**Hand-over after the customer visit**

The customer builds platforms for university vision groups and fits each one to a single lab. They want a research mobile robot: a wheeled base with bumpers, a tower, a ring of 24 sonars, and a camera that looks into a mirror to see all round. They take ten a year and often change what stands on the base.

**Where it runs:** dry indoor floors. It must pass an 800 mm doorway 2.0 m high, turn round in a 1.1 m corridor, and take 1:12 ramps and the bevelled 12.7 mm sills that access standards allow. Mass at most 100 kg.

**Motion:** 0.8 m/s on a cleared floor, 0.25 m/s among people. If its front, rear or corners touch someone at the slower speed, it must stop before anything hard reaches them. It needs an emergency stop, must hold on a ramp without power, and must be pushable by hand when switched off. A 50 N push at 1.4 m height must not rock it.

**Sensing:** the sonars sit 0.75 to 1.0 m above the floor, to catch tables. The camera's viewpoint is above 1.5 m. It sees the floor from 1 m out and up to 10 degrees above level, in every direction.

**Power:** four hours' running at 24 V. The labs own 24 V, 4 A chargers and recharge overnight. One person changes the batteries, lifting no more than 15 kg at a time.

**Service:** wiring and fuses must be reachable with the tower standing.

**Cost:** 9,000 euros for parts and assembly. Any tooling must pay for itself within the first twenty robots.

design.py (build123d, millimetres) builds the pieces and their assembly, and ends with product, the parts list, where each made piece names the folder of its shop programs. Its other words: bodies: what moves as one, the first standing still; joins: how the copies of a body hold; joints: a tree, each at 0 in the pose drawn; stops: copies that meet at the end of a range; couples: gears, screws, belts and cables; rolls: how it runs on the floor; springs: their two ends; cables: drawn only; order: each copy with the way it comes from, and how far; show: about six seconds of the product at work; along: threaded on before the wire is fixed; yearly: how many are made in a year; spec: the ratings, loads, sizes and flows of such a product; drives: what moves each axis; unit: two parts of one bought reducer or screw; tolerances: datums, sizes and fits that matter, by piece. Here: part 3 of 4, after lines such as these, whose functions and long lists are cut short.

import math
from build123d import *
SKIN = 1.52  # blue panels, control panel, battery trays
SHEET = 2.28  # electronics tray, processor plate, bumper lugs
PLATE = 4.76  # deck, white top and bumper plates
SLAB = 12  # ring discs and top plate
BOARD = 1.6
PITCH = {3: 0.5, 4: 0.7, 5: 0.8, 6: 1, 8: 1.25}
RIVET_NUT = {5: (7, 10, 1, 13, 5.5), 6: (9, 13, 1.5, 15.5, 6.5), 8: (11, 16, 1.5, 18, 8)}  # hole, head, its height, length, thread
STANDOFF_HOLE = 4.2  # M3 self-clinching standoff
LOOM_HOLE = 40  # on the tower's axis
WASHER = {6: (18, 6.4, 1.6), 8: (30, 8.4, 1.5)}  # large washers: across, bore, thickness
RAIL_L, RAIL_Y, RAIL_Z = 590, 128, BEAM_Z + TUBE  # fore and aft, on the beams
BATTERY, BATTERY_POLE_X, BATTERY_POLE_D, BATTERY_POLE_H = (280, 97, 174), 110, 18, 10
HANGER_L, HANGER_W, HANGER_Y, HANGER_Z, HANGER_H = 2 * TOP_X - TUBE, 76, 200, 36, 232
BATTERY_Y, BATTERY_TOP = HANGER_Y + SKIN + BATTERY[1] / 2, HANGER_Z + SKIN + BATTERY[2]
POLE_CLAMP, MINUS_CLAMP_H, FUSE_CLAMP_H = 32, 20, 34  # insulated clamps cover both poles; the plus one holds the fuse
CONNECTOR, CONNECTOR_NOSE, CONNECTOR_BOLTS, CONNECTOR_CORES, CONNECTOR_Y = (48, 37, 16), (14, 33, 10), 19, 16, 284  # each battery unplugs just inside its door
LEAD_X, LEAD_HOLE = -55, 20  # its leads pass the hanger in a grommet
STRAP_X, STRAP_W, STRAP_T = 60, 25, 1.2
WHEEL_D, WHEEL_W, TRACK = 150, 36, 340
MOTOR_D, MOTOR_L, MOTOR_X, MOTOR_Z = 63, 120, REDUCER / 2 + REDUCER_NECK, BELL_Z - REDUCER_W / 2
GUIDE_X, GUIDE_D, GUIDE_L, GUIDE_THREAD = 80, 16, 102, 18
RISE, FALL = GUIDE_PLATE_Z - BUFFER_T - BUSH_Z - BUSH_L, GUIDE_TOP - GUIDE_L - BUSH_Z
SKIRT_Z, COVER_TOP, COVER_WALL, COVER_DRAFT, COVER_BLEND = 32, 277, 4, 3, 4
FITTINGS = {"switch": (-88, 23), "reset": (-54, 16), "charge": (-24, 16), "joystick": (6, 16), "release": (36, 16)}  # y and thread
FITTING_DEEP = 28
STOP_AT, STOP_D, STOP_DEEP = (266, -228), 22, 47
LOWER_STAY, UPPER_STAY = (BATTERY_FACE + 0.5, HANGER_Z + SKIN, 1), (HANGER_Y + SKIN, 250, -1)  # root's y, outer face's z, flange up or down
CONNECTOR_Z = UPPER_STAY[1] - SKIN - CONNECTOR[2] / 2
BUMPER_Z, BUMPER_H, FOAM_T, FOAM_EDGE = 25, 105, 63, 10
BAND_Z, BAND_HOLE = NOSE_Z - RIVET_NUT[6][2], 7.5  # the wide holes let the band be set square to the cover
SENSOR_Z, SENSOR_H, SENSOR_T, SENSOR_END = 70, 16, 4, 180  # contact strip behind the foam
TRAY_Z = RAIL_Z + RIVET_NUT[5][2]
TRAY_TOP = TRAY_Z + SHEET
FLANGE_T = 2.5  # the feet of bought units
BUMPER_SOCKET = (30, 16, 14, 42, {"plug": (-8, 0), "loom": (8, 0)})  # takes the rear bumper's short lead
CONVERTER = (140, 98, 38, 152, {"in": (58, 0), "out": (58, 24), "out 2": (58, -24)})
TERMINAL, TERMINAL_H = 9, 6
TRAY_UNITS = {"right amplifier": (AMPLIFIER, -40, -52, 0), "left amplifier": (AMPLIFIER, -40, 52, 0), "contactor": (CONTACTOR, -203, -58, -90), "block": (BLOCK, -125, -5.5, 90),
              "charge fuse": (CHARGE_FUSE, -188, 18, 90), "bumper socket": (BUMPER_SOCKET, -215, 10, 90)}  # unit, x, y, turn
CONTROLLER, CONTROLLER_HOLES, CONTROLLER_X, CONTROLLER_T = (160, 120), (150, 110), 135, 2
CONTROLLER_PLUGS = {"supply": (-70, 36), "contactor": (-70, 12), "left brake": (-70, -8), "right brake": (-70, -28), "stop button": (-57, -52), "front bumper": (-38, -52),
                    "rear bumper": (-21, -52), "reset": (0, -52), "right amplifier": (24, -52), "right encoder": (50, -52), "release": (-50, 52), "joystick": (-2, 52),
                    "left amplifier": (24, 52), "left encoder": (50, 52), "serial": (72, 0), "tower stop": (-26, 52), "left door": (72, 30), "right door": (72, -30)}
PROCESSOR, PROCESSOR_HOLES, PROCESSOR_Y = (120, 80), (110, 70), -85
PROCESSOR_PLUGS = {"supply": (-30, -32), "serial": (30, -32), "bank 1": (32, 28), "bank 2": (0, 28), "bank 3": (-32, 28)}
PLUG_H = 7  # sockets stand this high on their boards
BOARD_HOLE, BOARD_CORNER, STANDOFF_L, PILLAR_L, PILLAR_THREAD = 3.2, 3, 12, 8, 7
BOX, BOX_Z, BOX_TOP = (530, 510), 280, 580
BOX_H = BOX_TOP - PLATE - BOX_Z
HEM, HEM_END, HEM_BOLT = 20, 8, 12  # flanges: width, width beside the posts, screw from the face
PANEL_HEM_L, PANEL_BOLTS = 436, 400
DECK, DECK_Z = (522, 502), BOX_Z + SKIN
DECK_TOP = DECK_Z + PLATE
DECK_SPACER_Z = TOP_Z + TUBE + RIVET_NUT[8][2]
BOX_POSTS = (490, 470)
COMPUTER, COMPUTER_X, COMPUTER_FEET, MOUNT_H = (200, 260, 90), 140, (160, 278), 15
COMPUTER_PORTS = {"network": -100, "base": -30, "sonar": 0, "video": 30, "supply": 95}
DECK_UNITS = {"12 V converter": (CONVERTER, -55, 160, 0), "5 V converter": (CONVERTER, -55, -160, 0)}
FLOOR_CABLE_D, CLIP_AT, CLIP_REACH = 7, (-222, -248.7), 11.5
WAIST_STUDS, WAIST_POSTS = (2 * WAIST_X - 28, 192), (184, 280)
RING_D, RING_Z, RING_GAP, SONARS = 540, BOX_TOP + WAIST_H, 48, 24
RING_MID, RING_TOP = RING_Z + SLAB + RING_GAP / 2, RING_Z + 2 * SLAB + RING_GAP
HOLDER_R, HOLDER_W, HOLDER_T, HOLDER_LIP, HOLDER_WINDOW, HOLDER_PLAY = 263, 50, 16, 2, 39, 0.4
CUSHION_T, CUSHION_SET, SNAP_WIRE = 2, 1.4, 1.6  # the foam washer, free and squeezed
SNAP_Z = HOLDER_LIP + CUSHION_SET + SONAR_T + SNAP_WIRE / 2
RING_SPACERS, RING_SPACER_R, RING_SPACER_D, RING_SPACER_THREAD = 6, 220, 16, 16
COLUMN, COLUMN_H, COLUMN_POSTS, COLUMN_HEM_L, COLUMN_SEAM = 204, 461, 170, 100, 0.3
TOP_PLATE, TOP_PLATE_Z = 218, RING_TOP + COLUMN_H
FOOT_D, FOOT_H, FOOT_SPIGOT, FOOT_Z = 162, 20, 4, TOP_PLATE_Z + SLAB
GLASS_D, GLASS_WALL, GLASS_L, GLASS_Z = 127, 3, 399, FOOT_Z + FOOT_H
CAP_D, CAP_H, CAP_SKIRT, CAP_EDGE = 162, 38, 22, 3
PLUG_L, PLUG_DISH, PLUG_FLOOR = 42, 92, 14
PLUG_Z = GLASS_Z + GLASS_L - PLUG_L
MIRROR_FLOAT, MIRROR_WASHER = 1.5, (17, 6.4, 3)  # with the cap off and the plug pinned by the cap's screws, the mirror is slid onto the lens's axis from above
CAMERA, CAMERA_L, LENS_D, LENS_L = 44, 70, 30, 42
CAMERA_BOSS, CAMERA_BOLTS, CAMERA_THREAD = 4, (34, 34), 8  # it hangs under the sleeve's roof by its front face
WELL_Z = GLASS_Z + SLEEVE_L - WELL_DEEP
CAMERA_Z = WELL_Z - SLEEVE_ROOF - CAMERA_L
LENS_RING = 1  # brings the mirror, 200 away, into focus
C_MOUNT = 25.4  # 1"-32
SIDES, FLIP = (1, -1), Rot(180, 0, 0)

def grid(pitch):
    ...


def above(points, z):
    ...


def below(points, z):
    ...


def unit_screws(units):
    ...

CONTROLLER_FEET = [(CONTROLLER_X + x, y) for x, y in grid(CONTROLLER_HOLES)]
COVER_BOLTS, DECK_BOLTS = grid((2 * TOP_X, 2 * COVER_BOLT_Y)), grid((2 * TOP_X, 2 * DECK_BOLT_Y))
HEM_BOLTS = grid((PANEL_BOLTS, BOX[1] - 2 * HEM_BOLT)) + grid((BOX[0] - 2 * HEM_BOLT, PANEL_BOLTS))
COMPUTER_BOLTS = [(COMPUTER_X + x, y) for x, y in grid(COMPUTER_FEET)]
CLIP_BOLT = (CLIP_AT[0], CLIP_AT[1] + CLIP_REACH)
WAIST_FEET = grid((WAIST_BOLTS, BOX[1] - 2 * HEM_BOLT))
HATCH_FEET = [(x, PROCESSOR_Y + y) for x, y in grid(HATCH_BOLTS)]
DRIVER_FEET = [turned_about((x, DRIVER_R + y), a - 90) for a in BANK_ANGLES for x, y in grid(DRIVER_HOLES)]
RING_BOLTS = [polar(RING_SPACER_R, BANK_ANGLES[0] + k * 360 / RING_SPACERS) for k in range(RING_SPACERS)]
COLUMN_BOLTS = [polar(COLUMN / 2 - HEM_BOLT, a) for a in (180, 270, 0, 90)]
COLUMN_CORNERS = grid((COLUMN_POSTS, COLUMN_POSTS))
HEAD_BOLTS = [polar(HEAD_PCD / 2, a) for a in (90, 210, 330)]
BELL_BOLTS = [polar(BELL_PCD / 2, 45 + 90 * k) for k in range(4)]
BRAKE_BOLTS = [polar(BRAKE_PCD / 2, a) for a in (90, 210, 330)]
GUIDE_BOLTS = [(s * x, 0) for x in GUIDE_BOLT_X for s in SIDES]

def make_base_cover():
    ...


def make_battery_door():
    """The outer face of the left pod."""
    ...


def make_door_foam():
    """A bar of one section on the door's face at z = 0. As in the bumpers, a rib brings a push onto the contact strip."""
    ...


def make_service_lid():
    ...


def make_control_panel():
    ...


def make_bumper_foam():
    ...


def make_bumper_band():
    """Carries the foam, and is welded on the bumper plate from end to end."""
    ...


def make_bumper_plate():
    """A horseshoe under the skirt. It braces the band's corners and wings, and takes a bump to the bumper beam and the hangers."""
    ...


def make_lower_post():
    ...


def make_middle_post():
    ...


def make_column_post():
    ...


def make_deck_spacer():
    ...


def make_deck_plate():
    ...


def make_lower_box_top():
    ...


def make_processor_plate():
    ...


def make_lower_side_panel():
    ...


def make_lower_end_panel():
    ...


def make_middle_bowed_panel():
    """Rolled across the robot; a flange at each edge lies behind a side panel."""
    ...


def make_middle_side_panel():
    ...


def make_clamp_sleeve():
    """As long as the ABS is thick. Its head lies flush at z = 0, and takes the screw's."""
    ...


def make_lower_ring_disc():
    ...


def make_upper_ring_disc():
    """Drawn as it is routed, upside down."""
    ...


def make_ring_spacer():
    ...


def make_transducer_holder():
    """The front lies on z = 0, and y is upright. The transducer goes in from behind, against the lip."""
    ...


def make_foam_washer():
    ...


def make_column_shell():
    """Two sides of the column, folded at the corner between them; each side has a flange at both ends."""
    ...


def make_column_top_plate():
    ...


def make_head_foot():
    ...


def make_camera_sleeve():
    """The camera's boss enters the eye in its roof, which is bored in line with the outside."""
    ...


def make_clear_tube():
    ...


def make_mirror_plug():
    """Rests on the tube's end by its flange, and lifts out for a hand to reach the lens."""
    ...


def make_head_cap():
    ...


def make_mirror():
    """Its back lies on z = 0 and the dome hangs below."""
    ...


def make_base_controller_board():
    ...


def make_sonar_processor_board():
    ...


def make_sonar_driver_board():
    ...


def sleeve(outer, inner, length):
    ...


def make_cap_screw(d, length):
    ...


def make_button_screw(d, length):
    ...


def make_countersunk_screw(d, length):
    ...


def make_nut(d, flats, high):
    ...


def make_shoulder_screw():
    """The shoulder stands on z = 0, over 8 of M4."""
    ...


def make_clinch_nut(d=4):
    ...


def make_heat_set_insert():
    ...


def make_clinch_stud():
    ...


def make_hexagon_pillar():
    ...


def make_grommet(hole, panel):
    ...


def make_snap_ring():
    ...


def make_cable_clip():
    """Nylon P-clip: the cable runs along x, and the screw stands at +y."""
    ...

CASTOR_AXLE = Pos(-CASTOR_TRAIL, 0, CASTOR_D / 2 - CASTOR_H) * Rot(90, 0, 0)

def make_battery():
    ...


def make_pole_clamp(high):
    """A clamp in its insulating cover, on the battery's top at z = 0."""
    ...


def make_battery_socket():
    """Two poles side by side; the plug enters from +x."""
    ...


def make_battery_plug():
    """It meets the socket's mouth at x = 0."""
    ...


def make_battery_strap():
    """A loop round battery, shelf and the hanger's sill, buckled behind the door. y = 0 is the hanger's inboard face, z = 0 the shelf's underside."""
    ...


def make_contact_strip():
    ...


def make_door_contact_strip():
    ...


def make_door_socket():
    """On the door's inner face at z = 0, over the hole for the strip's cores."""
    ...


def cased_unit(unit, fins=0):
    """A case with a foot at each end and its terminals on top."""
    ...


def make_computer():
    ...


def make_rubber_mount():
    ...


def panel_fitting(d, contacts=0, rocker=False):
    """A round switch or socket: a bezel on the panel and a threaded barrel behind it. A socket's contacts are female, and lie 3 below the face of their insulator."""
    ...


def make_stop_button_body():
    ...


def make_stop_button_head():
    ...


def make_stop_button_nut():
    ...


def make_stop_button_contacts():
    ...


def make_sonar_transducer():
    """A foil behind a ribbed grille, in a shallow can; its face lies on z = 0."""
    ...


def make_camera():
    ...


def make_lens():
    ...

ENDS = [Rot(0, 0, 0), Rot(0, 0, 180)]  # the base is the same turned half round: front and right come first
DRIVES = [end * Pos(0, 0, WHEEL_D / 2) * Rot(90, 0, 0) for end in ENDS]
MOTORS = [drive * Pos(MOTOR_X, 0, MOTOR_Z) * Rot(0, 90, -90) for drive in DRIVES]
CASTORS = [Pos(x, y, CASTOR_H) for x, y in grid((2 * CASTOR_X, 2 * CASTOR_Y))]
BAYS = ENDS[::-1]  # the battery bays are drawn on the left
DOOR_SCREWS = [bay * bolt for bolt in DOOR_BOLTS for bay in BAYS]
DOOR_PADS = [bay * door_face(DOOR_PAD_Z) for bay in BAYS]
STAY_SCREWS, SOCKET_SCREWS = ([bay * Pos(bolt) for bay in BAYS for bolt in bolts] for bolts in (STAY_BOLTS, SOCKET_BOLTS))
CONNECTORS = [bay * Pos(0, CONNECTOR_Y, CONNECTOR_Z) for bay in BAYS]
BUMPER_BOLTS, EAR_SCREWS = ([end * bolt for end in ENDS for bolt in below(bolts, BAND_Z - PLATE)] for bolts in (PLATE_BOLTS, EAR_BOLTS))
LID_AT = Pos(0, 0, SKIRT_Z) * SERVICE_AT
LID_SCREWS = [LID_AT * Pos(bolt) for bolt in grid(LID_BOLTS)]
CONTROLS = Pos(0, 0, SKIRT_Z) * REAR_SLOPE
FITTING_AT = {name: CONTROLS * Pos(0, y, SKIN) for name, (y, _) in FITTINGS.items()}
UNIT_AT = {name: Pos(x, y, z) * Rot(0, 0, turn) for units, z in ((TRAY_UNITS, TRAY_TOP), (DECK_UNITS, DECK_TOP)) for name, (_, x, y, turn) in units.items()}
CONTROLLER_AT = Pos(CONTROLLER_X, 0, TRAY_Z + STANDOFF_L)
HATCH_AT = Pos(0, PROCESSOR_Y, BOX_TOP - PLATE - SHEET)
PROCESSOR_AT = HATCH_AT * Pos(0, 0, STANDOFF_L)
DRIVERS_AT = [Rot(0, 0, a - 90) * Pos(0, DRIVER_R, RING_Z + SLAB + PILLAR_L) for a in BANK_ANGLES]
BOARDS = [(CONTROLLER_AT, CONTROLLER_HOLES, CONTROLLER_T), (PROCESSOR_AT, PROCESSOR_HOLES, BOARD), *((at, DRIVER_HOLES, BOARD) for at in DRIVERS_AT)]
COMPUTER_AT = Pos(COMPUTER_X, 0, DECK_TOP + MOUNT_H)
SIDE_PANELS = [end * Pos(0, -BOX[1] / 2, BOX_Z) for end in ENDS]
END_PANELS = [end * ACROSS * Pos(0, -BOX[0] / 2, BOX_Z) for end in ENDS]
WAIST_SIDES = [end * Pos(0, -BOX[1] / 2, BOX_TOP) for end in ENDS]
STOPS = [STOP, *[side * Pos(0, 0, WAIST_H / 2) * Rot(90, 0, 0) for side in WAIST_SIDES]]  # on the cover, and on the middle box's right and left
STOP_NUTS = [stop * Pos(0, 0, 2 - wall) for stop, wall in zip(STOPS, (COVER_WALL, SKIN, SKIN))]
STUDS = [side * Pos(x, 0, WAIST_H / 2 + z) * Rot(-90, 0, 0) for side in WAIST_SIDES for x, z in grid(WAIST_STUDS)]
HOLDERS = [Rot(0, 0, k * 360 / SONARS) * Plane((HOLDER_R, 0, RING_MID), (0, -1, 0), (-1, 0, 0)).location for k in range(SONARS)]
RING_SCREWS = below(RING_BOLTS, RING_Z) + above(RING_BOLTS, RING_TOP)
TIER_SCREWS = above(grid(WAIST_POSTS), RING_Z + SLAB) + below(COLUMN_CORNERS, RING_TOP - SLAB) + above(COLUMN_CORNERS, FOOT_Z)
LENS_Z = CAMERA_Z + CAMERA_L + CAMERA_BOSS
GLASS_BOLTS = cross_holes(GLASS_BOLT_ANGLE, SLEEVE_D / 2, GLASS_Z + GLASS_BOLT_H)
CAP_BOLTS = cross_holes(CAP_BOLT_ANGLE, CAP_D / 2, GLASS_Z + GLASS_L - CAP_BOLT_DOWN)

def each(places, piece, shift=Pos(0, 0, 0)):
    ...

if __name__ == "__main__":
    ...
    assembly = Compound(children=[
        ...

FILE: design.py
        UNIT_AT["bumper socket"] * cased_unit(BUMPER_SOCKET),  # Bumper socket-1
        *each(above(unit_screws(TRAY_UNITS), TRAY_TOP + FLANGE_T) + above(unit_screws(DECK_UNITS), DECK_TOP + FLANGE_T), make_button_screw(4, 8)),  # Unit screw
        *each(above(CONTROLLER_FEET, TRAY_Z) + [HATCH_AT * foot for foot in above(grid(PROCESSOR_HOLES), 0)], sleeve(STANDOFF_HOLE, 3, STANDOFF_L)),  # Board standoff
        CONTROLLER_AT * make_base_controller_board(),  # Base controller board-1
        *each([board * hole for board, holes, top in BOARDS for hole in above(grid(holes), top)], make_button_screw(3, 6)),  # Board screw
        *each(BAYS, make_battery(), Pos(0, BATTERY_Y, HANGER_Z + SKIN)),  # Battery
        *each(BAYS, make_pole_clamp(FUSE_CLAMP_H), Pos(BATTERY_POLE_X, BATTERY_Y, BATTERY_TOP)),  # Main fuse
        *each(BAYS, make_pole_clamp(MINUS_CLAMP_H), Pos(-BATTERY_POLE_X, BATTERY_Y, BATTERY_TOP)),  # Minus clamp
        *each(CONNECTORS, make_battery_socket()),  # Battery socket
        *each(CONNECTORS, make_battery_plug(), Pos(CONNECTOR[0] / 2, 0, 0)),  # Battery plug
        *each(SOCKET_SCREWS, make_clinch_nut(3), Pos(0, 0, UPPER_STAY[1])),  # Socket clinch nut
        *each(SOCKET_SCREWS, make_button_screw(3, 20), Pos(0, 0, CONNECTOR_Z - CONNECTOR[2] / 2) * FLIP),  # Socket screw
        *each(BAYS, make_grommet(LEAD_HOLE, SKIN), Pos(LEAD_X, HANGER_Y, CONNECTOR_Z) * Rot(90, 0, 0)),  # Battery grommet
        *each([bay * Pos(s * STRAP_X, HANGER_Y, HANGER_Z) for bay in BAYS for s in SIDES], make_battery_strap()),  # Battery strap
        Pos(0, 0, SKIRT_Z) * make_base_cover(),  # Base cover-1
        *each(BAYS, make_battery_door(), Pos(0, 0, SKIRT_Z)),  # Battery door
        *each(DOOR_SCREWS, make_countersunk_screw(4, 10)),  # Door screw
        *each(DOOR_PADS, make_door_contact_strip()),  # Door contact strip
        *each(DOOR_PADS, make_door_foam()),  # Door foam
        *each(DOOR_PADS, make_door_socket(), Pos(0, 0, -COVER_WALL)),  # Door socket
        LID_AT * make_service_lid(),  # Service lid-1
        *each(LID_SCREWS, make_heat_set_insert()),  # Lid insert
        *each(LID_SCREWS, make_button_screw(3, 6), Pos(0, 0, SKIN)),  # Lid screw
        CONTROLS * make_control_panel(),  # Control panel-1
        FITTING_AT["switch"] * panel_fitting(FITTINGS["switch"][1], rocker=True),  # Main switch-1
        FITTING_AT["reset"] * panel_fitting(FITTINGS["reset"][1]),  # Reset button-1
        FITTING_AT["charge"] * panel_fitting(FITTINGS["charge"][1], contacts=2),  # Charging socket-1
        FITTING_AT["joystick"] * panel_fitting(FITTINGS["joystick"][1], contacts=5),  # Joystick socket-1
        FITTING_AT["release"] * panel_fitting(FITTINGS["release"][1], rocker=True),  # Brake release switch-1
        FITTING_AT["switch"] * Pos(0, 0, -SKIN - COVER_WALL) * FLIP * make_nut(FITTINGS["switch"][1], 27, 4),  # Main switch nut-1
        *each([FITTING_AT[name] for name in ("reset", "charge", "joystick", "release")], make_nut(16, 19, 3), Pos(0, 0, -SKIN - COVER_WALL) * FLIP),  # Panel nut
        *each(STOPS, make_stop_button_body()),  # Emergency stop body
        *each(STOPS, make_stop_button_head()),  # Emergency stop head
        *each(STOP_NUTS, make_stop_button_nut()),  # Emergency stop nut
        *each(STOPS, make_stop_button_contacts()),  # Emergency stop contacts
        *each(ENDS, make_bumper_plate(), Pos(0, 0, BAND_Z - PLATE)),  # Bumper plate
        *each(ENDS, make_bumper_band(), Pos(0, 0, BAND_Z)),  # Bumper band
        *each(ENDS, make_contact_strip(), Pos(0, 0, SENSOR_Z)),  # Bumper contact strip
        *each(ENDS, make_bumper_foam(), Pos(0, 0, BUMPER_Z)),  # Bumper foam
        *each(BUMPER_BOLTS + EAR_SCREWS, sleeve(*WASHER[6])),  # Bumper washer
        *each(BUMPER_BOLTS, make_button_screw(6, 25), Pos(0, 0, WASHER[6][2])),  # Bumper screw
        *each(EAR_SCREWS, make_button_screw(6, 16), Pos(0, 0, WASHER[6][2])),  # Lug screw
        *each(above(DECK_BOLTS, DECK_SPACER_Z), make_deck_spacer()),  # Deck spacer
        Pos(0, 0, DECK_Z) * make_deck_plate(),  # Deck plate-1
        *each(above(DECK_BOLTS, DECK_TOP), make_cap_screw(8, 35)),  # Deck bolt
        Pos(0, 0, BOX_TOP) * make_grommet(LOOM_HOLE, PLATE),  # Loom grommet-1
        *each(above(grid(BOX_POSTS), DECK_TOP), make_lower_post()),  # Lower post
        *each(below(grid(BOX_POSTS), DECK_Z) + below(grid(WAIST_POSTS), BOX_TOP - PLATE), make_button_screw(6, 20)),  # Post foot screw, thread lock
        *each(above(COMPUTER_BOLTS, DECK_TOP), make_rubber_mount()),  # Rubber mount
        COMPUTER_AT * make_computer(),  # Computer-1
        *each(above(COMPUTER_BOLTS, DECK_TOP + MOUNT_H + FLANGE_T) + above([CLIP_BOLT], DECK_TOP + 2.4), make_button_screw(4, 8)),  # Deck screw, thread lock
        UNIT_AT["12 V converter"] * cased_unit(CONVERTER, fins=12),  # Converter 12 V-1
        UNIT_AT["5 V converter"] * cased_unit(CONVERTER, fins=12),  # Converter 5 V-1
        Pos(*CLIP_AT, DECK_TOP) * make_cable_clip(),  # Cable clip-1
        *each(SIDE_PANELS, make_lower_side_panel()),  # Lower side panel
        *each(END_PANELS, make_lower_end_panel()),  # Lower end panel
        *each([panel * Pos(s * PANEL_BOLTS / 2, HEM_BOLT, BOX_H - SKIN) * FLIP for panel in SIDE_PANELS + END_PANELS for s in SIDES], make_clinch_nut()),  # Panel clinch nut
        *each(below(HEM_BOLTS, BOX_Z), make_button_screw(4, 8)),  # Panel foot screw, thread lock
        Pos(0, 0, BOX_TOP - PLATE) * make_lower_box_top(),  # Lower box top-1
        *each(above(HEM_BOLTS, BOX_TOP), make_countersunk_screw(4, 10)),  # Panel top screw
        *each(above(grid(BOX_POSTS), BOX_TOP), make_countersunk_screw(6, 20)),  # Box top screw
        *each(above(grid(WAIST_POSTS), BOX_TOP), make_middle_post()),  # Middle post
        HATCH_AT * make_processor_plate(),  # Processor plate-1
        *each(below(HATCH_FEET, BOX_TOP - PLATE - SHEET), make_button_screw(4, 8)),  # Plate screw, thread lock
        PROCESSOR_AT * make_sonar_processor_board(),  # Sonar processor board-1
        *each(ENDS, make_middle_bowed_panel(), Pos(0, 0, BOX_TOP)),  # Middle bowed panel
        *each(WAIST_SIDES, make_middle_side_panel()),  # Middle side panel
        *each(STUDS, make_clinch_stud()),  # Panel stud
        *each(STUDS, make_nut(4, 7, 3.2), Pos(0, 0, 2 * SKIN)),  # Stud nut
        *each(above(WAIST_FEET, BOX_TOP + SKIN), make_button_screw(4, 6)),  # Middle box screw, thread lock
        Pos(0, 0, RING_Z) * make_lower_ring_disc(),  # Lower ring disc-1
        *each(above(RING_BOLTS, RING_Z + SLAB), make_ring_spacer()),  # Ring spacer
        *each(RING_SCREWS + TIER_SCREWS, make_clamp_sleeve()),  # Clamp sleeve
        *each(RING_SCREWS, make_countersunk_screw(6, 25)),  # Ring screw
        *each(TIER_SCREWS, make_countersunk_screw(6, 25)),  # Tier screw
        *each(above(DRIVER_FEET, RING_Z + SLAB), make_hexagon_pillar()),  # Board pillar
        *each(DRIVERS_AT, make_sonar_driver_board()),  # Sonar driver board
        *each(HOLDERS, make_transducer_holder()),  # Transducer holder
        *each(HOLDERS, make_foam_washer(), Pos(0, 0, HOLDER_LIP)),  # Foam washer
        *each(HOLDERS, make_sonar_transducer(), Pos(0, 0, HOLDER_LIP + CUSHION_SET)),  # Sonar transducer
        *each(HOLDERS, make_snap_ring(), Pos(0, 0, SNAP_Z)),  # Transducer snap ring
        Pos(0, 0, RING_TOP) * FLIP * make_upper_ring_disc(),  # Upper ring disc-1
        *each(above(COLUMN_CORNERS, RING_TOP), make_column_post()),  # Column post
        *each(ENDS, make_column_shell(), Pos(0, 0, RING_TOP)),  # Column shell
        *each(above(COLUMN_BOLTS, RING_TOP + SKIN) + below(COLUMN_BOLTS, TOP_PLATE_Z - SKIN), make_clinch_nut()),  # Column clinch nut
        *each(below(COLUMN_BOLTS, RING_TOP - SLAB) + above(COLUMN_BOLTS, FOOT_Z), make_countersunk_screw(4, 20)),  # Column screw
        Pos(0, 0, TOP_PLATE_Z) * make_column_top_plate(),  # Column top plate-1
        Pos(0, 0, FOOT_Z) * make_head_foot(),  # Head foot-1
        Pos(0, 0, CAMERA_Z) * make_camera(),  # Camera-1
        Pos(0, 0, LENS_Z) * sleeve(LENS_D, C_MOUNT + 0.2, LENS_RING),  # Lens spacer ring-1
        Pos(0, 0, LENS_Z + LENS_RING) * make_lens(),  # Camera lens-1
        *each(above(grid(CAMERA_BOLTS), WELL_Z), make_button_screw(3, 12)),  # Camera screw
        Pos(0, 0, GLASS_Z) * make_camera_sleeve(),  # Camera sleeve-1
        *each(below(HEAD_BOLTS, TOP_PLATE_Z), make_cap_screw(4, 40)),  # Head screw
        Pos(0, 0, GLASS_Z) * make_clear_tube(),  # Clear tube-1
        *each(GLASS_BOLTS, make_shoulder_screw()),  # Tube screw
        Pos(0, 0, PLUG_Z) * make_mirror_plug(),  # Mirror plug-1
        Pos(0, 0, PLUG_Z) * make_mirror(),  # Mirror-1
        Pos(0, 0, PLUG_Z + PLUG_FLOOR) * sleeve(*MIRROR_WASHER),  # Mirror washer-1

        Pos(0, 0, PLUG_Z + PLUG_FLOOR + MIRROR_WASHER[2]) * make_cap_screw(6, 20),  # Mirror screw-1
        Pos(0, 0, GLASS_Z + GLASS_L - CAP_SKIRT) * make_head_cap(),  # Head cap-1
        *each(CAP_BOLTS, make_countersunk_screw(4, 30)),  # Cap screw
    ])


# ======== The product
BLUE, HEAD_BLUE, CREAM, FRAME_BLACK, COVER_BLACK = "#1c2c78 paint", "#2c4468 plastic", "#dcd6bc plastic", "black paint", "#1b1b1b plastic"
STEEL, BENT_ALU, CUT_ALU = "mild steel S235", "aluminium 5052-H32", "aluminium 6061-T6"
GEAR_MOTOR = "DC servo gear motor 24 V 100 W 2600 rpm, 63 mm, with right-angle bevel and planetary reducer 20:1"
BRAKE = "spring-applied brake 0.5 N m, 24 V, bore 6, 46 x 25"
ENCODER = "incremental optical encoder 500 lines, 5 V, bore 6, in a dust cover"
CASTOR = "swivel castor, top plate 77 x 67, 75 x 25 polyurethane, 75 kg"
STOP_BUTTON = "emergency stop button 22 mm, 30 mm head, twist release, 2 NC"


def made(name, material, finish, **more):
    return {name: {"folder": name.lower().replace(" ", "_"), "material": material, "finish": finish, **more}}


def bought(name, sold_as, material, finish, grams, **more):
    return {name: {"bought": sold_as, "material": material, "finish": finish, "grams": grams, **more}}


def thread(d, z0, z1, male=False, pitch=None, at=(0, 0)):
    return {"male": male, "d": d, "pitch": pitch or PITCH[d], "from": [*at, z0], "to": [*at, z1]}


def rivet_nut_piece(d, grams):
    _, _, high, length, threaded = RIVET_NUT[d]
    return bought(f"Rivet nut M{d}", f"blind rivet nut M{d}, flat head, sheet 0.5-3, steel", "zinc steel", "zinc steel", grams, threads=[thread(d, high - length + threaded, high - length)])


def fitting_piece(name, sold_as, d, grams):
    return bought(name, sold_as, "PA6", "black plastic", grams, threads=[thread(d, 0, -15, male=True, pitch=1)])


STANDARD = {
    "Castor screw, thread lock": "ISO7380 M8x12", "Reducer screw": "ISO4762 M5x90", "Brake screw": "ISO4762 M3x35", "Wheel screw, thread lock": "ISO4762 M8x20", "Guide screw, thread lock": "ISO4762 M8x20",
    "Stop screw, thread lock": "ISO7380 M8x16", "Frame screw": "ISO7380 M5x20", "Unit screw": "ISO7380 M4x8", "Board screw": "ISO7380 M3x6", "Bumper screw": "ISO7380 M6x25",
    "Deck bolt": "ISO4762 M8x35", "Post foot screw, thread lock": "ISO7380 M6x20", "Deck screw, thread lock": "ISO7380 M4x8", "Panel foot screw, thread lock": "ISO7380 M4x8", "Panel top screw": "ISO10642 M4x10",
    "Box top screw": "ISO10642 M6x20", "Middle box screw, thread lock": "ISO7380 M4x6", "Ring screw": "ISO10642 M6x25", "Tier screw": "ISO10642 M6x25", "Column screw": "ISO10642 M4x20",
    "Camera screw": "ISO7380 M3x12", "Head screw": "ISO4762 M4x40", "Mirror screw": "ISO4762 M6x20", "Cap screw": "ISO10642 M4x30",
    "Tray nut": "CLINCH M4", "Panel clinch nut": "CLINCH M4", "Column clinch nut": "CLINCH M4", "Panel stud": "STUD M4x10", "Stud nut": "ISO4032 M4", "Board standoff": "STANDOFF M3x12",
    "Door clinch nut": "CLINCH M4", "Plate screw, thread lock": "ISO7380 M4x8", "Bearing outer ring": "BEARING 6004", "Bearing inner ring": "BEARING 6004",
    "Shelf clinch nut": "CLINCH M4", "Stay screw": "ISO7380 M4x8", "Lug clinch nut": "CLINCH M6", "Lug screw": "ISO7380 M6x16", "Socket clinch nut": "CLINCH M3", "Socket screw": "ISO7380 M3x20",
    "Lid insert": "INSERT M3x4", "Lid screw": "ISO7380 M3x6", "Guide plate dowel": "ISO2338 5x12", "Rail screw, thread lock": "ISO7380 M8x12",
}
PIECES = {
    **made("Frame rail", STEEL, FRAME_BLACK), **made("Castor beam", STEEL, FRAME_BLACK), **made("Top beam", STEEL, FRAME_BLACK), **made("Bumper beam", STEEL, FRAME_BLACK),
    **made("Frame upright", STEEL, FRAME_BLACK), **made("Frame leg", STEEL, FRAME_BLACK), **made("Castor pad", STEEL, FRAME_BLACK), **made("Guide plate", STEEL, "blackened steel"),
    **made("Battery hanger", STEEL, FRAME_BLACK), **made("Battery shelf", STEEL, FRAME_BLACK), **made("Electronics tray", BENT_ALU, "aluminium"),
    **made("Drive bracket", CUT_ALU, "aluminium"), **made("Wheel axle", "steel C45", "blackened steel"), **made("Bearing spacer", CUT_ALU, "aluminium"),
    **made("Coupling bell", CUT_ALU, "aluminium"), **made("Wheel hub", CUT_ALU, "aluminium"), **made("Wheel tyre", "TPU", "dark grey plastic"),
    **made("Guide shaft", "hardened shaft steel", "ground steel"), **made("Suspension spring", "spring steel", "spring steel"),
    **made("Base cover", "ABS", COVER_BLACK), **made("Control panel", BENT_ALU, "#dedcd8 paint"), **made("Bumper band", BENT_ALU, FRAME_BLACK), **made("Bumper foam", "foam", "#262626 plastic"),
    **made("Deck spacer", CUT_ALU, "aluminium"), **made("Deck plate", CUT_ALU, "aluminium"), **made("Lower box top", BENT_ALU, "#e4e4e6 paint"),
    **made("Lower post", "aluminium 6063-T6", "aluminium"), **made("Middle post", "aluminium 6063-T6", "aluminium"), **made("Column post", "aluminium 6063-T6", "aluminium"),
    **made("Lower side panel", BENT_ALU, BLUE), **made("Lower end panel", BENT_ALU, BLUE), **made("Middle bowed panel", BENT_ALU, BLUE), **made("Middle side panel", BENT_ALU, BLUE),
    **made("Lower ring disc", "ABS", CREAM), **made("Upper ring disc", "ABS", CREAM), **made("Ring spacer", CUT_ALU, "aluminium"),
    **made("Transducer holder", "PETG", "#c4c0a8 plastic"), **made("Foam washer", "foam", "dark grey plastic"),
    **made("Column shell", BENT_ALU, BLUE), **made("Column top plate", "ABS", "#b4a45c plastic"),
    **made("Head foot", "acetal (POM)", HEAD_BLUE), **made("Camera sleeve", "acetal (POM)", HEAD_BLUE), **made("Mirror plug", "acetal (POM)", HEAD_BLUE), **made("Head cap", "acetal (POM)", HEAD_BLUE),
    **made("Clear tube", "acrylic", "clear"), **made("Mirror", CUT_ALU, "polished aluminium"), **made("Clamp sleeve", CUT_ALU, "aluminium"),
    **made("Axle end cap", "steel C45", "blackened steel"), **made("Processor plate", BENT_ALU, "aluminium"),
    **made("Battery door", "ABS", COVER_BLACK), **made("Door foam", "foam", "#262626 plastic"), **made("Lower door stay", STEEL, FRAME_BLACK), **made("Upper door stay", STEEL, FRAME_BLACK),
    **made("Bumper plate", BENT_ALU, FRAME_BLACK), **made("Bumper lug", STEEL, FRAME_BLACK), **made("Service lid", BENT_ALU, FRAME_BLACK),
    **made("Base controller board", "FR4", "green plastic"), **made("Sonar processor board", "FR4", "green plastic"), **made("Sonar driver board", "FR4", "green plastic"),
    **{name: {"bought": size} for name, size in STANDARD.items()}, "Door screw": {"bought": "ISO10642 M4x10", "finish": "blackened steel"},
    **rivet_nut_piece(5, 2.1), **rivet_nut_piece(6, 4.3), **rivet_nut_piece(8, 6.7),
    **bought("Castor plate", CASTOR, "zinc steel", "zinc steel", 153), **bought("Castor fork", CASTOR, "zinc steel", "zinc steel", 194), **bought("Castor wheel", CASTOR, "rubber", "grey", 87),
    **bought("Ball bush", "linear ball bush 16 x 28 x 70, long, 1230 N", "bearing steel", "ground steel", 145),
    **bought("Rubber buffer", "rubber washer 28 x 17 x 2, NBR 70 Shore A", "rubber", "black rubber", 1),
    **bought("Axle circlip", "shaft circlip DIN 471 20 x 1.2, groove 19 x 1.3", "spring steel", "blackened steel", 1.3),
    **bought("Bush circlip", "shaft circlip DIN 471 28 x 1.5, groove 26.6 x 1.6", "spring steel", "blackened steel", 2.7),
    **bought("Wheel key", "parallel key DIN6885 A 6 x 6 x 20, steel C45", "steel C45", "bright steel", 5.3),
    **bought("Coupling key", "parallel key DIN6885 A 5 x 5 x 12, steel C45", "steel C45", "bright steel", 2.1),
    **bought("Stop washer", "large or penny washer M8, 30 x 1.5, zinc steel", "mild steel", "zinc steel", 7.7), **bought("Mirror washer", "thick washer DIN 7349 M6, 17 x 3, zinc steel", "mild steel", "zinc steel", 4.6),
    **bought("Bumper washer", "large or penny washer ISO7093 M6, 18 x 1.6, zinc steel", "mild steel", "zinc steel", 2.8),
    **bought("Jaw coupling", "jaw coupling 32 x 41, keyed bores 14, 12.5 N m", "aluminium", "aluminium", 70),
    **bought("Reducer case", GEAR_MOTOR, "aluminium", "aluminium", 950, threads=[thread(5, 0, -12, at=at) for at in BELL_BOLTS]),
    **bought("Reducer output", GEAR_MOTOR, "steel", "bright steel", 200),
    **bought("Motor stator", GEAR_MOTOR, "steel", "black paint", 1150, threads=[thread(3, MOTOR_L, MOTOR_L - 9, at=at) for at in BRAKE_BOLTS]),
    **bought("Motor rotor", GEAR_MOTOR, "steel", "copper", 550),
    **bought("Brake body", BRAKE, STEEL, "zinc steel", 148), **bought("Brake plate", BRAKE, STEEL, "grey steel", 29), **bought("Brake rotor", BRAKE, "steel", "black plastic", 13),
    **bought("Encoder case", ENCODER, "PA6-GF30", "black plastic", 22), **bought("Encoder disc", ENCODER, "aluminium", "aluminium", 4),
    **bought("Tray grommet", "rubber grommet for a 30 mm hole, 30 x 24, 2.3 mm panel", "rubber", "black rubber", 4.5, flexible=True),
    **bought("Loom grommet", "rubber grommet for a 40 mm hole, 40 x 32, 4.8 mm panel", "rubber", "black rubber", 8, flexible=True),
    **bought("Servo amplifier", "PWM servo amplifier for a brushed motor, 24 V, 6 A lasting, 12 A peak", "aluminium", "black paint", 280),
    **bought("Motor contactor", "DC contactor 24 V 50 A, coil 24 V 3 W", "PA6-GF30", "grey plastic", 130),
    **bought("Main fuse", "battery pole clamp with terminal fuse 58 V 30 A, in an insulating cover", "PA6-GF30", "red plastic", 70),
    **bought("Minus clamp", "battery pole clamp in an insulating cover", "PA6-GF30", "black plastic", 45),
    **bought("Battery socket", "keyed battery connector, 2 shrouded poles, 50 A, panel half", "PC", "red plastic", 40),
    **bought("Battery plug", "keyed battery connector, 2 shrouded poles, 50 A, cable half", "PC", "red plastic", 40),
    **bought("Battery grommet", "rubber grommet for a 20 mm hole, 20 x 16, 1.5 mm panel", "rubber", "black rubber", 2, flexible=True),
    **bought("Distribution block", "distribution terminal block 32 V 60 A, 14 ways, fused by self-resetting breakers", "PA6-GF30", "grey plastic", 250),
    **bought("Charge fuse", "covered blade fuse holder, screwed, with a 5 A fuse, 32 V, breaks 1000 A", "PA6-GF30", "black plastic", 25),
    **bought("Bumper socket", "keyed plug-in terminal block, screwed, 4 poles, 50 V 2 A", "PA6-GF30", "green plastic", 12),
    **bought("Battery", "sealed lead-acid battery 12 V 38 Ah with carrying handle, 280 x 97 x 192", "ABS", "grey plastic", 12500),
    **bought("Battery strap", "webbing strap 25 mm with cam buckle", "fabric", "black", 45, flexible=True),
    **fitting_piece("Main switch", "round rocker switch, hole 23, on-off-on, 16 A", 23, 22), **fitting_piece("Reset button", "push button 16 mm, momentary, 2 NO, 3 A", 16, 10),
    **fitting_piece("Charging socket", "keyed panel socket 16 mm, 2 shrouded female contacts, touch-proof, 7 A", 16, 12),
    **fitting_piece("Joystick socket", "keyed panel socket 16 mm, 5 shrouded female contacts, 2 A", 16, 12),
    **fitting_piece("Brake release switch", "key switch 16 mm, maintained, 2 changeover contacts, 3 A", 16, 18),
    **bought("Main switch nut", "panel nut M23 x 1", "brass", "nickel", 7, threads=[thread(23, 0, 4, pitch=1)]),
    **bought("Panel nut", "panel nut M16 x 1", "brass", "nickel", 3, threads=[thread(16, 0, 3, pitch=1)]),
    **bought("Emergency stop body", STOP_BUTTON, "PA6", "black plastic", 14, threads=[thread(STOP_D, -0.5, -13, male=True, pitch=1.5)]),
    **bought("Emergency stop head", STOP_BUTTON, "PA6", "red plastic", 9), **bought("Emergency stop contacts", STOP_BUTTON, "PA6", "grey plastic", 28),
    **bought("Emergency stop nut", STOP_BUTTON, "PA6", "grey plastic", 4, threads=[thread(STOP_D, -2, -8, pitch=1.5)]),
    **bought("Door contact strip", "four-wire ribbon switch 16 x 4, 270 long, closes at 2 N, normally open, 24 V 1 A, self-adhesive", "PVC", "yellow plastic", 22),
    **bought("Door socket", "keyed plug-in terminal block, self-adhesive, 4 poles, 50 V 2 A", "PA6-GF30", "green plastic", 9),
    **bought("Bumper contact strip", "four-wire ribbon switch 16 x 4, closes at 2 N, normally open, 24 V 1 A, self-adhesive", "PVC", "yellow plastic", 70),
    **bought("Rubber mount", "rubber buffer mount 15 x 15 M4, stud 8 mm and tapped hole", "rubber on steel", "black rubber", 7, threads=[thread(4, 0, -8, male=True), thread(4, MOUNT_H, MOUNT_H - 6)]),
    **bought("Computer", "fanless industrial computer with video capture card, 12 V 45 W", "aluminium", "grey paint", 3000),
    **bought("Converter 12 V", "DC-DC converter 24 V to 12 V, 8 A, fused", "aluminium", "aluminium", 520), **bought("Converter 5 V", "DC-DC converter 24 V to 5 V, 10 A, fused", "aluminium", "aluminium", 480),
    **bought("Cable clip", "nylon P-clip 7 mm, 10 wide, M4, black", "PA6", "black plastic", 0.7, flexible=True),
    **bought("Board pillar", "male-female hexagon standoff M3 x 8 + 6, 5.5 across flats, brass", "brass", "brass", 1.8, threads=[thread(3, -0.75, -6, male=True), thread(3, PILLAR_L, PILLAR_L - 6)]),
    **bought("Sonar transducer", "electrostatic ultrasonic transducer 43 mm, 50 kHz, 400 pF", "steel", "#4a4630 paint", 8),
    **bought("Transducer snap ring", "round wire snap ring for a bore 43, wire 1.6", "spring steel", "bright steel", 2, flexible=True),
    **bought("Camera", "half-inch CCD video camera, C mount, 12 V 3 W", "aluminium", "black paint", 190,
             threads=[thread(C_MOUNT, CAMERA_L + CAMERA_BOSS, CAMERA_L + CAMERA_BOSS - 6, pitch=25.4 / 32), *(thread(3, CAMERA_L, CAMERA_L - CAMERA_THREAD, at=at) for at in grid(CAMERA_BOLTS))]),
    **bought("Camera lens", "C-mount lens 16 mm f/1.4", "aluminium", "black paint", 70, threads=[thread(C_MOUNT, 0, -4, male=True, pitch=25.4 / 32)]),
    **bought("Lens spacer ring", "C-mount extension ring 1 mm", "brass", "black paint", 1.6),
    **bought("Tube screw", "shoulder screw 5 x 6, M4, 12.9", "alloy steel 12.9", "blackened steel", 3.4, threads=[thread(4, -2, -8, male=True)]),
}


def of(name, *numbers):
    """Copies of a piece: one, or all from the first number to the second."""
    return [f"{name}-{n}" for n in range(numbers[0], numbers[-1] + 1)]


def share(name, k, count):
    """The k-th set of count copies."""
    return of(name, k * count + 1, (k + 1) * count)


def point(place, *at):
    return list((place * Pos(*at or (0, 0, 0))).position)


def heading(place, *way):
    return list(Vector(point(place, *way)) - place.position)


def joined(how, ones, others):
    """Each of the ones with its share of the others."""
    return [[one, others[k * len(others) // len(ones)], how] for k, one in enumerate(ones)]


def put(copies, way=(0, 0, 1), travel=60):
    return {"put": [copies] if isinstance(copies, str) else copies, "from": list(way), "travel": travel}


def built_aside(name, steps, way=(0, 0, 1), travel=100):
    return [{"group": name, "steps": steps}, put("@" + name, way, travel)]


HANDS, CORNERS = ("right", "left"), ("front left", "front right", "rear left", "rear right")
UNDER = (0, 0, -1)

BODIES, JOINTS = {"frame": ["Frame rail-1"]}, []
for k, (hand, drive, motor) in enumerate(zip(HANDS, DRIVES, MOTORS)):
    n = k + 1
    BODIES[f"{hand} drive"] = [f"{name}-{n}" for name in ("Drive bracket", "Coupling bell", "Reducer case", "Motor stator", "Brake body", "Brake plate", "Encoder case")]
    BODIES[f"{hand} drive"] += share("Ball bush", k, 2) + share("Bush circlip", k, 4) + share("Bearing outer ring", k, 2) + share("Reducer screw", k, 4) + share("Brake screw", k, 3)
    BODIES[f"{hand} wheel"] = [f"{name}-{n}" for name in ("Wheel axle", "Axle circlip", "Wheel key", "Coupling key", "Jaw coupling", "Reducer output", "Wheel hub", "Wheel tyre", "Axle end cap", "Wheel screw, thread lock")]
    BODIES[f"{hand} wheel"] += share("Bearing inner ring", k, 2) + of("Bearing spacer", n)
    BODIES[f"{hand} rotor"] = [f"{name}-{n}" for name in ("Motor rotor", "Brake rotor", "Encoder disc")]
    JOINTS += [
        {"name": f"{hand} suspension", "type": "slide", "on": "frame", "moves": f"{hand} drive", "at": point(drive, 0, 0, RAIL_Y), "axis": [0, 0, 1], "range": [FALL, RISE]},
        {"name": f"{hand} wheel", "type": "hinge", "on": f"{hand} drive", "moves": f"{hand} wheel", "at": point(drive, 0, 0, TRACK / 2), "axis": [0, 1, 0]},
        {"name": f"{hand} motor", "type": "hinge", "on": f"{hand} drive", "moves": f"{hand} rotor", "at": point(motor), "axis": heading(motor, 0, 0, 1)},
    ]
for n, (corner, castor) in enumerate(zip(CORNERS, CASTORS), 1):
    BODIES[f"{corner} fork"], BODIES[f"{corner} castor"] = of("Castor fork", n), of("Castor wheel", n)
    JOINTS += [{"name": f"{corner} swivel", "type": "hinge", "on": "frame", "moves": f"{corner} fork", "at": point(castor), "axis": [0, 0, 1]},
               {"name": f"{corner} castor", "type": "hinge", "on": f"{corner} fork", "moves": f"{corner} castor", "at": point(castor * CASTOR_AXLE), "axis": [0, 1, 0]}]
for n, (button, stop) in enumerate(zip(("stop button", "right stop button", "left stop button"), STOPS), 1):
    BODIES[button] = of("Emergency stop head", n)
    JOINTS += [{"name": button, "type": "slide", "on": "frame", "moves": button, "at": point(stop), "axis": heading(stop, 0, 0, -1), "range": [0, 5]}]

RAIL_UNDER = ["Frame rail-2", "Frame rail-1"] * 2  # at the four corners
TRAY_SCREWS, DECK_SCREWS = len(unit_screws(TRAY_UNITS)), len(unit_screws(DECK_UNITS))
DISCS = ["Lower ring disc-1", "Upper ring disc-1", "Column top plate-1"]
JOINS = [
    # MIG welds of the frame
    *[[rail, beam, "weld"] for rail in of("Frame rail", 1, 2) for beam in of("Castor beam", 1, 2)],
    *joined("weld", of("Frame upright", 1, 4), RAIL_UNDER), *joined("weld", of("Frame upright", 1, 4), of("Top beam", 1, 2)),
    *joined("weld", of("Frame leg", 1, 4), RAIL_UNDER), *joined("weld", of("Frame leg", 1, 4), of("Bumper beam", 1, 2)),
    *joined("weld", of("Castor pad", 1, 4), of("Castor beam", 1, 2)),
    *[[hanger, beam, "weld"] for hanger in of("Battery hanger", 1, 2) for beam in of("Top beam", 1, 2)], *joined("weld", of("Battery shelf", 1, 2), of("Battery hanger", 1, 2)),
    *joined("weld", of("Upper door stay", 1, 2), of("Battery hanger", 1, 2)), *joined("weld", of("Bumper lug", 1, 4), [f"Battery hanger-{n}" for n in (2, 1, 1, 2)]),
    *joined("press", of("Shelf clinch nut", 1, 4), of("Battery shelf", 1, 2)), *joined("press", of("Socket clinch nut", 1, 4), of("Upper door stay", 1, 2)),
    *joined("press", of("Lug clinch nut", 1, 4), of("Bumper lug", 1, 4)),
    *joined("press", of("Door clinch nut", 1, 4), of("Lower door stay", 1, 2) + of("Upper door stay", 1, 2)),
    *joined("crimp", of("Rivet nut M5", 1, 8), of("Castor beam", 1, 2) + of("Top beam", 1, 2)), *joined("crimp", of("Rivet nut M6", 1, len(BUMPER_BOLTS)), of("Bumper beam", 1, 2)),
    *joined("crimp", of("Rivet nut M8", 1, 4), of("Top beam", 1, 2)),
    *joined("snap", of("Bush circlip", 1, 8), of("Ball bush", 1, 4)), *joined("glue", of("Rubber buffer", 1, 4), of("Guide plate", 1, 2)),
    *joined("press", of("Guide plate dowel", 1, 4), of("Guide plate", 1, 2)),
    *joined("press", of("Bearing outer ring", 1, 4), of("Drive bracket", 1, 2)),
    *joined("press", of("Bearing inner ring", 1, 4), of("Wheel axle", 1, 2)), *joined("press", of("Encoder disc", 1, 2), of("Motor rotor", 1, 2)),
    *joined("snap", of("Axle circlip", 1, 2), of("Wheel axle", 1, 2)),
    *joined("glue", of("Wheel tyre", 1, 2), of("Wheel hub", 1, 2)),
    *joined("press", of("Tray nut", 1, TRAY_SCREWS), ["Electronics tray-1"]), *joined("press", of("Board standoff", 1, 8), ["Electronics tray-1", "Processor plate-1"]),
    *joined("snap", of("Tray grommet", 1, 2), ["Electronics tray-1"]), ["Loom grommet-1", "Lower box top-1", "snap"],
    *joined("snap", of("Battery grommet", 1, 2), of("Battery hanger", 1, 2)), *joined("press", of("Lid insert", 1, 4), ["Base cover-1"]),
    *joined("clamp", of("Main fuse", 1, 2), of("Battery", 1, 2)), *joined("clamp", of("Minus clamp", 1, 2), of("Battery", 1, 2)),
    *joined("press", of("Battery plug", 1, 2), of("Battery socket", 1, 2)),
    *joined("glue", of("Door contact strip", 1, 2), of("Battery door", 1, 2)), *joined("glue", of("Door foam", 1, 2), of("Battery door", 1, 2)),
    *joined("glue", of("Door socket", 1, 2), of("Battery door", 1, 2)),
    *joined("tie", of("Battery strap", 1, 4), of("Battery", 1, 2)), *joined("tie", of("Battery strap", 1, 4), of("Battery shelf", 1, 2)),
    *joined("weld", of("Bumper band", 1, 2), of("Bumper plate", 1, 2)),
    *joined("glue", of("Bumper contact strip", 1, 2), of("Bumper band", 1, 2)), *joined("glue", of("Bumper foam", 1, 2), of("Bumper band", 1, 2)),
    *joined("press", of("Panel clinch nut", 1, 8), of("Lower side panel", 1, 2) + of("Lower end panel", 1, 2)), *joined("press", of("Panel stud", 1, 8), of("Middle side panel", 1, 2)),
    *joined("press", of("Column clinch nut", 1, 8), of("Column shell", 1, 2) * 2),
    *joined("press", of("Clamp sleeve", 1, 2 * RING_SPACERS), DISCS[:2]), *joined("press", of("Clamp sleeve", 2 * RING_SPACERS + 1, 2 * RING_SPACERS + 12), DISCS),
    *joined("snap", of("Transducer snap ring", 1, SONARS), of("Transducer holder", 1, SONARS)),
]


def frame_steps():
    steps = [put(of("Castor beam", 1, 2)), put(of("Castor pad", 1, 4), UNDER), put(of("Frame rail", 1, 2)), put(of("Frame leg", 1, 4), UNDER),
             put(of("Bumper beam", 1, 2), UNDER), put(of("Frame upright", 1, 4)), put(of("Top beam", 1, 2))]
    for n, bay in enumerate(BAYS, 1):
        out = heading(bay, 0, 1, 0)
        parts = [put(f"Battery hanger-{n}"), put(f"Battery shelf-{n}", UNDER), put(f"Upper door stay-{n}", out, 30)]
        steps += built_aside(f"battery bay {n}", parts, out, 120)
    for k, end in enumerate(ENDS):
        for n in (2 * k + 1, 2 * k + 2):
            steps += built_aside(f"lug {n}", [put(f"Bumper lug-{n}"), put(f"Lug clinch nut-{n}", travel=8)], UNDER, 50)
    steps += [put(f"Door clinch nut-{n}", heading(DOOR_SCREWS[n - 1], 0, 0, -1), 8) for n in (3, 4)]
    steps += [put(of("Socket clinch nut", 1, 4), travel=8), put(of("Shelf clinch nut", 1, 4), UNDER, 8)]
    steps += [put(of("Rivet nut M5", 1, 8) + of("Rivet nut M8", 1, 4), travel=25), put(of("Rivet nut M6", 1, len(BUMPER_BOLTS)), UNDER, 25)]
    steps += [put([f"Castor {part}-{n}" for part in ("plate", "fork", "wheel")], UNDER) for n in range(1, 5)]
    return steps + [{"put": [f"Castor screw, thread lock-{n + 1}" for n in range(16) if n % 4 // 2 == k], "path": [[0, 0, -20], [0, 20 * side, 0], [0, 0, -90]]} for k, side in enumerate(SIDES)]


def drive_steps(k):
    """The bearings are pressed onto the axle by their inner rings, and go into the bracket with it. Both shafts stand in their bushes before the guide plate goes on, and are tightened
    last, each held by a key in its stop screw. The unit is slid through its travel on the bench, and goes under the rail as a whole; it drops out again by its two stop screws."""
    n, out, inward, up, aft = k + 1, heading(DRIVES[k], 0, 0, 1), heading(DRIVES[k], 0, 0, -1), (0, 0, 1), heading(MOTORS[k], 0, 0, 1)
    axle = [put(f"Wheel axle-{n}"), put([f"Bearing outer ring-{2 * n - 1}", f"Bearing inner ring-{2 * n - 1}"], inward), put(f"Bearing spacer-{n}", inward),
            put([f"Bearing outer ring-{2 * n}", f"Bearing inner ring-{2 * n}"], inward), put(f"Axle circlip-{n}", inward, 30)]
    plate = [put(f"Guide plate-{n}"), put(share("Guide plate dowel", k, 2), up, 10), put(share("Rubber buffer", k, 2), UNDER, 10)]
    clips = share("Bush circlip", k, 4)
    unit = [
        put(f"Drive bracket-{n}"), put(share("Ball bush", k, 2), up, 65), put(clips[::2], up, 15), put(clips[1::2], UNDER, 15), *built_aside(f"axle {n}", axle, inward, 75),
        put([f"Coupling key-{n}", f"Wheel key-{n}"], up, 45), put(f"Jaw coupling-{n}", inward, 25), put(f"Coupling bell-{n}", inward),
        put([f"{name}-{n}" for name in ("Reducer case", "Reducer output", "Motor stator", "Motor rotor")], inward, 30), put(share("Reducer screw", k, 4), out, 100),
        put([f"Brake {part}-{n}" for part in ("body", "plate", "rotor")], aft, 45), put([f"Encoder case-{n}", f"Encoder disc-{n}"], aft, 20), put(share("Brake screw", k, 3), aft, 40),
        *built_aside(f"wheel {n}", [put(f"Wheel hub-{n}"), put(f"Wheel tyre-{n}", out, 40)], out, 40), put(f"Axle end cap-{n}", out, 15), put(f"Wheel screw, thread lock-{n}", out, 30),
        put(share("Guide shaft", k, 2), UNDER, GUIDE_L), put(share("Stop washer", k, 2), UNDER, 10), put(share("Stop screw, thread lock", k, 2), UNDER, 20),
        put(share("Suspension spring", k, 2), up, 50), *built_aside(f"guide plate {n}", plate, up, 20), put(share("Guide screw, thread lock", k, 2), up, 25),
    ]
    return [*built_aside(f"drive unit {n}", unit, UNDER, 160), put(share("Rail screw, thread lock", k, len(GUIDE_BOLTS)), up, 40)]


def base_steps():
    """The straps are threaded and the loom is laid while the frame is open. With the cover on, the panel's leads and the rear bumper's are connected through the opening in its top,
    and the plugs at the controller through the hatch."""
    front, back, ahead = heading(CONTROLS, 0, 0, 1), heading(CONTROLS, 0, 0, -1), heading(LID_AT, 0, 0, 1)
    tray = [put("Electronics tray-1"), put(of("Tray nut", 1, TRAY_SCREWS) + of("Board standoff", 1, 4), UNDER, 15), put(of("Tray grommet", 1, 2), travel=10),
            put(of("Servo amplifier", 1, 2) + ["Motor contactor-1", "Distribution block-1", "Charge fuse-1", "Bumper socket-1", "Base controller board-1"]),
            put(of("Unit screw", 1, TRAY_SCREWS) + of("Board screw", 1, 4))]
    cover = [put("Base cover-1"), put(of("Lid insert", 1, 4), ahead, 8), put("Control panel-1", front),
             put(["Main switch-1", "Reset button-1", "Charging socket-1", "Joystick socket-1", "Brake release switch-1"], front),
             put(["Main switch nut-1"] + of("Panel nut", 1, 4), back, 30), put(["Emergency stop body-1", "Emergency stop head-1"], travel=30),
             put("Emergency stop nut-1", UNDER, 20), put("Emergency stop contacts-1", UNDER, 20)]
    steps = [{"group": "electronics", "steps": tray}, {"put": ["@electronics"], "path": [[0, 0, 15], [560, 0, 0]]}, put(of("Frame screw", 1, 4), travel=25),
             {"put": of("Battery strap", 1, 4), "in_place": "wound"}]
    for n, bay in enumerate(BAYS, 1):
        up_from_the_side = [[0, 0, -25], heading(bay, 0, 80, 0)]
        steps += [put(f"Battery grommet-{n}", heading(bay, 0, 1, 0), 10), *({"put": copies, "path": up_from_the_side} for copies in (of("Battery socket", n), share("Socket screw", n - 1, 2)))]
    steps += [*built_aside("cover", cover, travel=260), put(of("Frame screw", 5, 8), travel=25)]
    for n, end in enumerate(ENDS, 1):
        out = heading(end, 1, 0, 0)
        steps += built_aside(f"bumper {n}", [put(f"Bumper plate-{n}"), put(f"Bumper band-{n}"), put(f"Bumper contact strip-{n}", out, 180), put(f"Bumper foam-{n}", out, 180)], out, 200)
    steps += [put(of("Bumper washer", 1, len(BUMPER_BOLTS + EAR_SCREWS)), UNDER, 30), put(of("Bumper screw", 1, len(BUMPER_BOLTS)) + of("Lug screw", 1, len(EAR_SCREWS)), UNDER, 30)]
    return steps + [put("Service lid-1", ahead, 8), put(of("Lid screw", 1, 4), ahead, 8)]


def battery_steps():
    """Each battery gets its clamps, fuse and plug on the bench, and slides in last. Only then is it plugged in."""
    steps = []
    for n, bay in enumerate(BAYS, 1):
        out = heading(bay, 0, 1, 0)
        steps += built_aside(f"battery {n}", [put(f"Battery-{n}"), put([f"Main fuse-{n}", f"Minus clamp-{n}"], travel=15)], out, 160)
        steps += built_aside(f"lip {n}", [put(f"Lower door stay-{n}"), put(f"Door clinch nut-{n}", heading(DOOR_SCREWS[n - 1], 0, 0, -1), 8)], out, 30)
        steps += [put(share("Stay screw", n - 1, 2), travel=25), put(f"Battery plug-{n}", heading(bay, 1, 0, 0), 16)]
        door = [put(f"Battery door-{n}"), put(f"Door socket-{n}", heading(bay, 0, -1, 0), 20), put(f"Door contact strip-{n}", out, 20), put(f"Door foam-{n}", out, 30)]
        steps += built_aside(f"door {n}", door, out, 60)
    return steps + [put(f"Door screw-{n}", heading(at, 0, 0, 1), 15) for n, at in enumerate(DOOR_SCREWS, 1)]


def panel_steps(k):
    """One of the lower box's panels: right, left, front or rear."""
    name, place = (of("Lower side panel", 1, 2) + of("Lower end panel", 1, 2))[k], (SIDE_PANELS + END_PANELS)[k]
    return built_aside(f"panel {k + 1}", [put(name), put(share("Panel clinch nut", k, 2), UNDER, 10)], heading(place, 0, -1, 0), 40)


def closing_steps():
    """The rear panel is the service door. It goes on with the tower standing, once the tower's leads are connected behind it."""
    return [*panel_steps(3), put(share("Panel foot screw, thread lock", 3, 2), UNDER, 12), put(share("Panel top screw", 3, 2), travel=25)]


def tower_steps():
    box = [put("Deck plate-1"), put(of("Lower post", 1, 4)), put(of("Post foot screw, thread lock", 1, 4), UNDER, 25), put(of("Rubber mount", 1, 4), travel=15),
           put(["Computer-1", "Converter 12 V-1", "Converter 5 V-1", "Cable clip-1"]), put(of("Deck screw, thread lock", 1, 5) + of("Unit screw", TRAY_SCREWS + 1, TRAY_SCREWS + DECK_SCREWS), travel=15)]
    box += [*panel_steps(0), *panel_steps(1), *panel_steps(2), put(of("Panel foot screw, thread lock", 1, 6), UNDER, 12)]
    top = [put("Lower box top-1"), put("Loom grommet-1", travel=12), put(of("Middle post", 1, 4)), put(of("Post foot screw, thread lock", 5, 8), UNDER, 25)]
    hatch = [put("Processor plate-1"), put(of("Board standoff", 5, 8), UNDER, 15), put("Sonar processor board-1"), put(of("Board screw", 5, 8), travel=10)]
    top += [*built_aside("processor", hatch, UNDER, 50), put(of("Plate screw, thread lock", 1, 4), UNDER, 12)]
    waist = [put(of("Middle bowed panel", 1, 2))]
    for k, side in enumerate(WAIST_SIDES):
        out = heading(side, 0, -1, 0)
        inward = heading(side, 0, 1, 0)
        panel = [put(f"Middle side panel-{k + 1}"), put(share("Panel stud", k, 4), out, 15), put([f"Emergency stop body-{k + 2}", f"Emergency stop head-{k + 2}"], out, 30),
                 put(f"Emergency stop nut-{k + 2}", inward, 20), put(f"Emergency stop contacts-{k + 2}", inward, 20)]
        waist += built_aside(f"middle side {k + 1}", panel, out, 30) + [put(share("Stud nut", k, 4), inward, 12)]
    disc = [put("Lower ring disc-1"), put(share("Clamp sleeve", 0, RING_SPACERS), UNDER, 15), put(share("Clamp sleeve", 3, 4), travel=15),
            put(of("Ring spacer", 1, RING_SPACERS) + of("Board pillar", 1, 12), travel=15), put(of("Ring screw", 1, RING_SPACERS), UNDER, 30)]
    steps = [put(of("Deck spacer", 1, 4), travel=15), *built_aside("lower box", box), put(of("Deck bolt", 1, 4), travel=40), *built_aside("box top", top),
             put(of("Box top screw", 1, 4) + of("Panel top screw", 1, 6), travel=25), *built_aside("middle box", waist, travel=270), put(of("Middle box screw, thread lock", 1, 4), travel=12),
             *built_aside("lower disc", disc), put(of("Tier screw", 1, 4), travel=30), put(of("Sonar driver board", 1, 3)), put(of("Board screw", 9, 20), travel=10)]
    for n, holder in enumerate(HOLDERS, 1):
        behind = heading(holder, 0, 0, 1)
        steps += built_aside(f"sonar {n}", [put(f"Transducer holder-{n}"), *(put(f"{name}-{n}", behind, 20) for name in ("Foam washer", "Sonar transducer", "Transducer snap ring"))], travel=15)
    column = [put("Upper ring disc-1"), put(share("Clamp sleeve", 1, RING_SPACERS), travel=15), put(share("Clamp sleeve", 4, 4), UNDER, 15), put(of("Column post", 1, 4)), put(of("Tier screw", 5, 8), UNDER, 30)]
    for k, end in enumerate(ENDS):
        shell = [put(f"Column shell-{k + 1}"), put(share("Column clinch nut", k, 2), travel=10), put(share("Column clinch nut", k + 2, 2), UNDER, 10)]
        column += built_aside(f"column shell {k + 1}", shell, travel=COLUMN_H + 20)
    column += [put(of("Column screw", 1, 4), UNDER, 25)]
    return steps + [*built_aside("column", column), put(of("Ring screw", RING_SPACERS + 1, 2 * RING_SPACERS), travel=30)]


def head_steps():
    """The plug floats in the tube until the cap's three screws pin it. Once the lens is set, they are run in without the cap, and the mirror is centred from above with a live picture.
    They come out again for the cap to go on, and go back into the same holes."""
    camera = [put("Camera sleeve-1"), put("Camera-1", UNDER, 130), put(of("Camera screw", 1, 4), travel=30), put("Lens spacer ring-1", travel=25), put("Camera lens-1", travel=25)]
    mirror_unit = [put("Mirror plug-1"), put("Mirror-1", UNDER, 15), put("Mirror washer-1"), put("Mirror screw-1")]
    head = [put("Column top plate-1"), put(share("Clamp sleeve", 5, 4), travel=15), put("Head foot-1"), *built_aside("camera", camera, travel=20),
            put(of("Head screw", 1, 3), UNDER, 45), put("Clear tube-1", travel=180), *(put(f"Tube screw-{n}", heading(at, 0, 0, 1), 15) for n, at in enumerate(GLASS_BOLTS, 1)),
            *built_aside("mirror", mirror_unit), put("Head cap-1"), *(put(f"Cap screw-{n}", heading(at, 0, 0, 1), 35) for n, at in enumerate(CAP_BOLTS, 1))]
    return [*built_aside("head", head), put(of("Tier screw", 9, 12) + of("Column screw", 5, 8), travel=30)]


def cable(d, finish, *corners, end="frame", bend=4):
    """Straight runs between the corners, with bends of so many diameters' radius. The last bend rides on the body that the cable ends on."""
    at = [Vector(*corner) for corner in corners]
    ways = [(b - a).normalized() for a, b in zip(at, at[1:])]
    runs = [(b - a).length for a, b in zip(at, at[1:])]
    needs = [0] + [bend * d * math.tan(math.radians(u.get_angle(v)) / 2) for u, v in zip(ways, ways[1:])] + [0]
    fits = [min(1, (run - 1) / (a + b)) if a + b else 1 for run, a, b in zip(runs, needs, needs[1:])]
    through = [(at[0], ways[0])]
    for k in range(1, len(at) - 1):
        reach = needs[k] * min(fits[k - 1], fits[k])
        through += [(at[k] - ways[k - 1] * reach, ways[k - 1]), (at[k] + ways[k] * reach, ways[k])]
    through += [(at[-1], ways[-1])]
    return {"d": d, "finish": finish + " plastic", "through": [[end if k >= len(through) - 3 else "frame", list(p), list(way)] for k, (p, way) in enumerate(through)]}


def terminal(name, way):
    unit = {**TRAY_UNITS, **DECK_UNITS}[name][0]
    return point(UNIT_AT[name], *unit[4][way], unit[2] + TERMINAL_H)


def socket(board, plugs, name, thickness=BOARD):
    return point(board, *plugs[name], thickness + PLUG_H)


def rise(start, z):
    """Straight up from a terminal to that height."""
    return [start, (start[0], start[1], z)]


def fall(z, end):
    return rise(end, z)[::-1]


def jumper(d, finish, start, z, end):
    return cable(d, finish, *rise(start, z), *fall(z, end))


def tail(name, y, length):
    """Out of the back of a fitting in the control panel."""
    return [point(FITTING_AT[name], 0, y, -FITTING_DEEP), point(FITTING_AT[name], 0, y, -FITTING_DEEP - length)]


def port(name, length):
    """Into a socket of the computer."""
    return [point(COMPUTER_AT, -COMPUTER[0] / 2 - TERMINAL_H - out, COMPUTER_PORTS[name], COMPUTER[2] / 2) for out in (length, 0)]


def controller(name):
    return socket(CONTROLLER_AT, CONTROLLER_PLUGS, name, CONTROLLER_T)


def processor(name):
    return socket(PROCESSOR_AT, PROCESSOR_PLUGS, name)
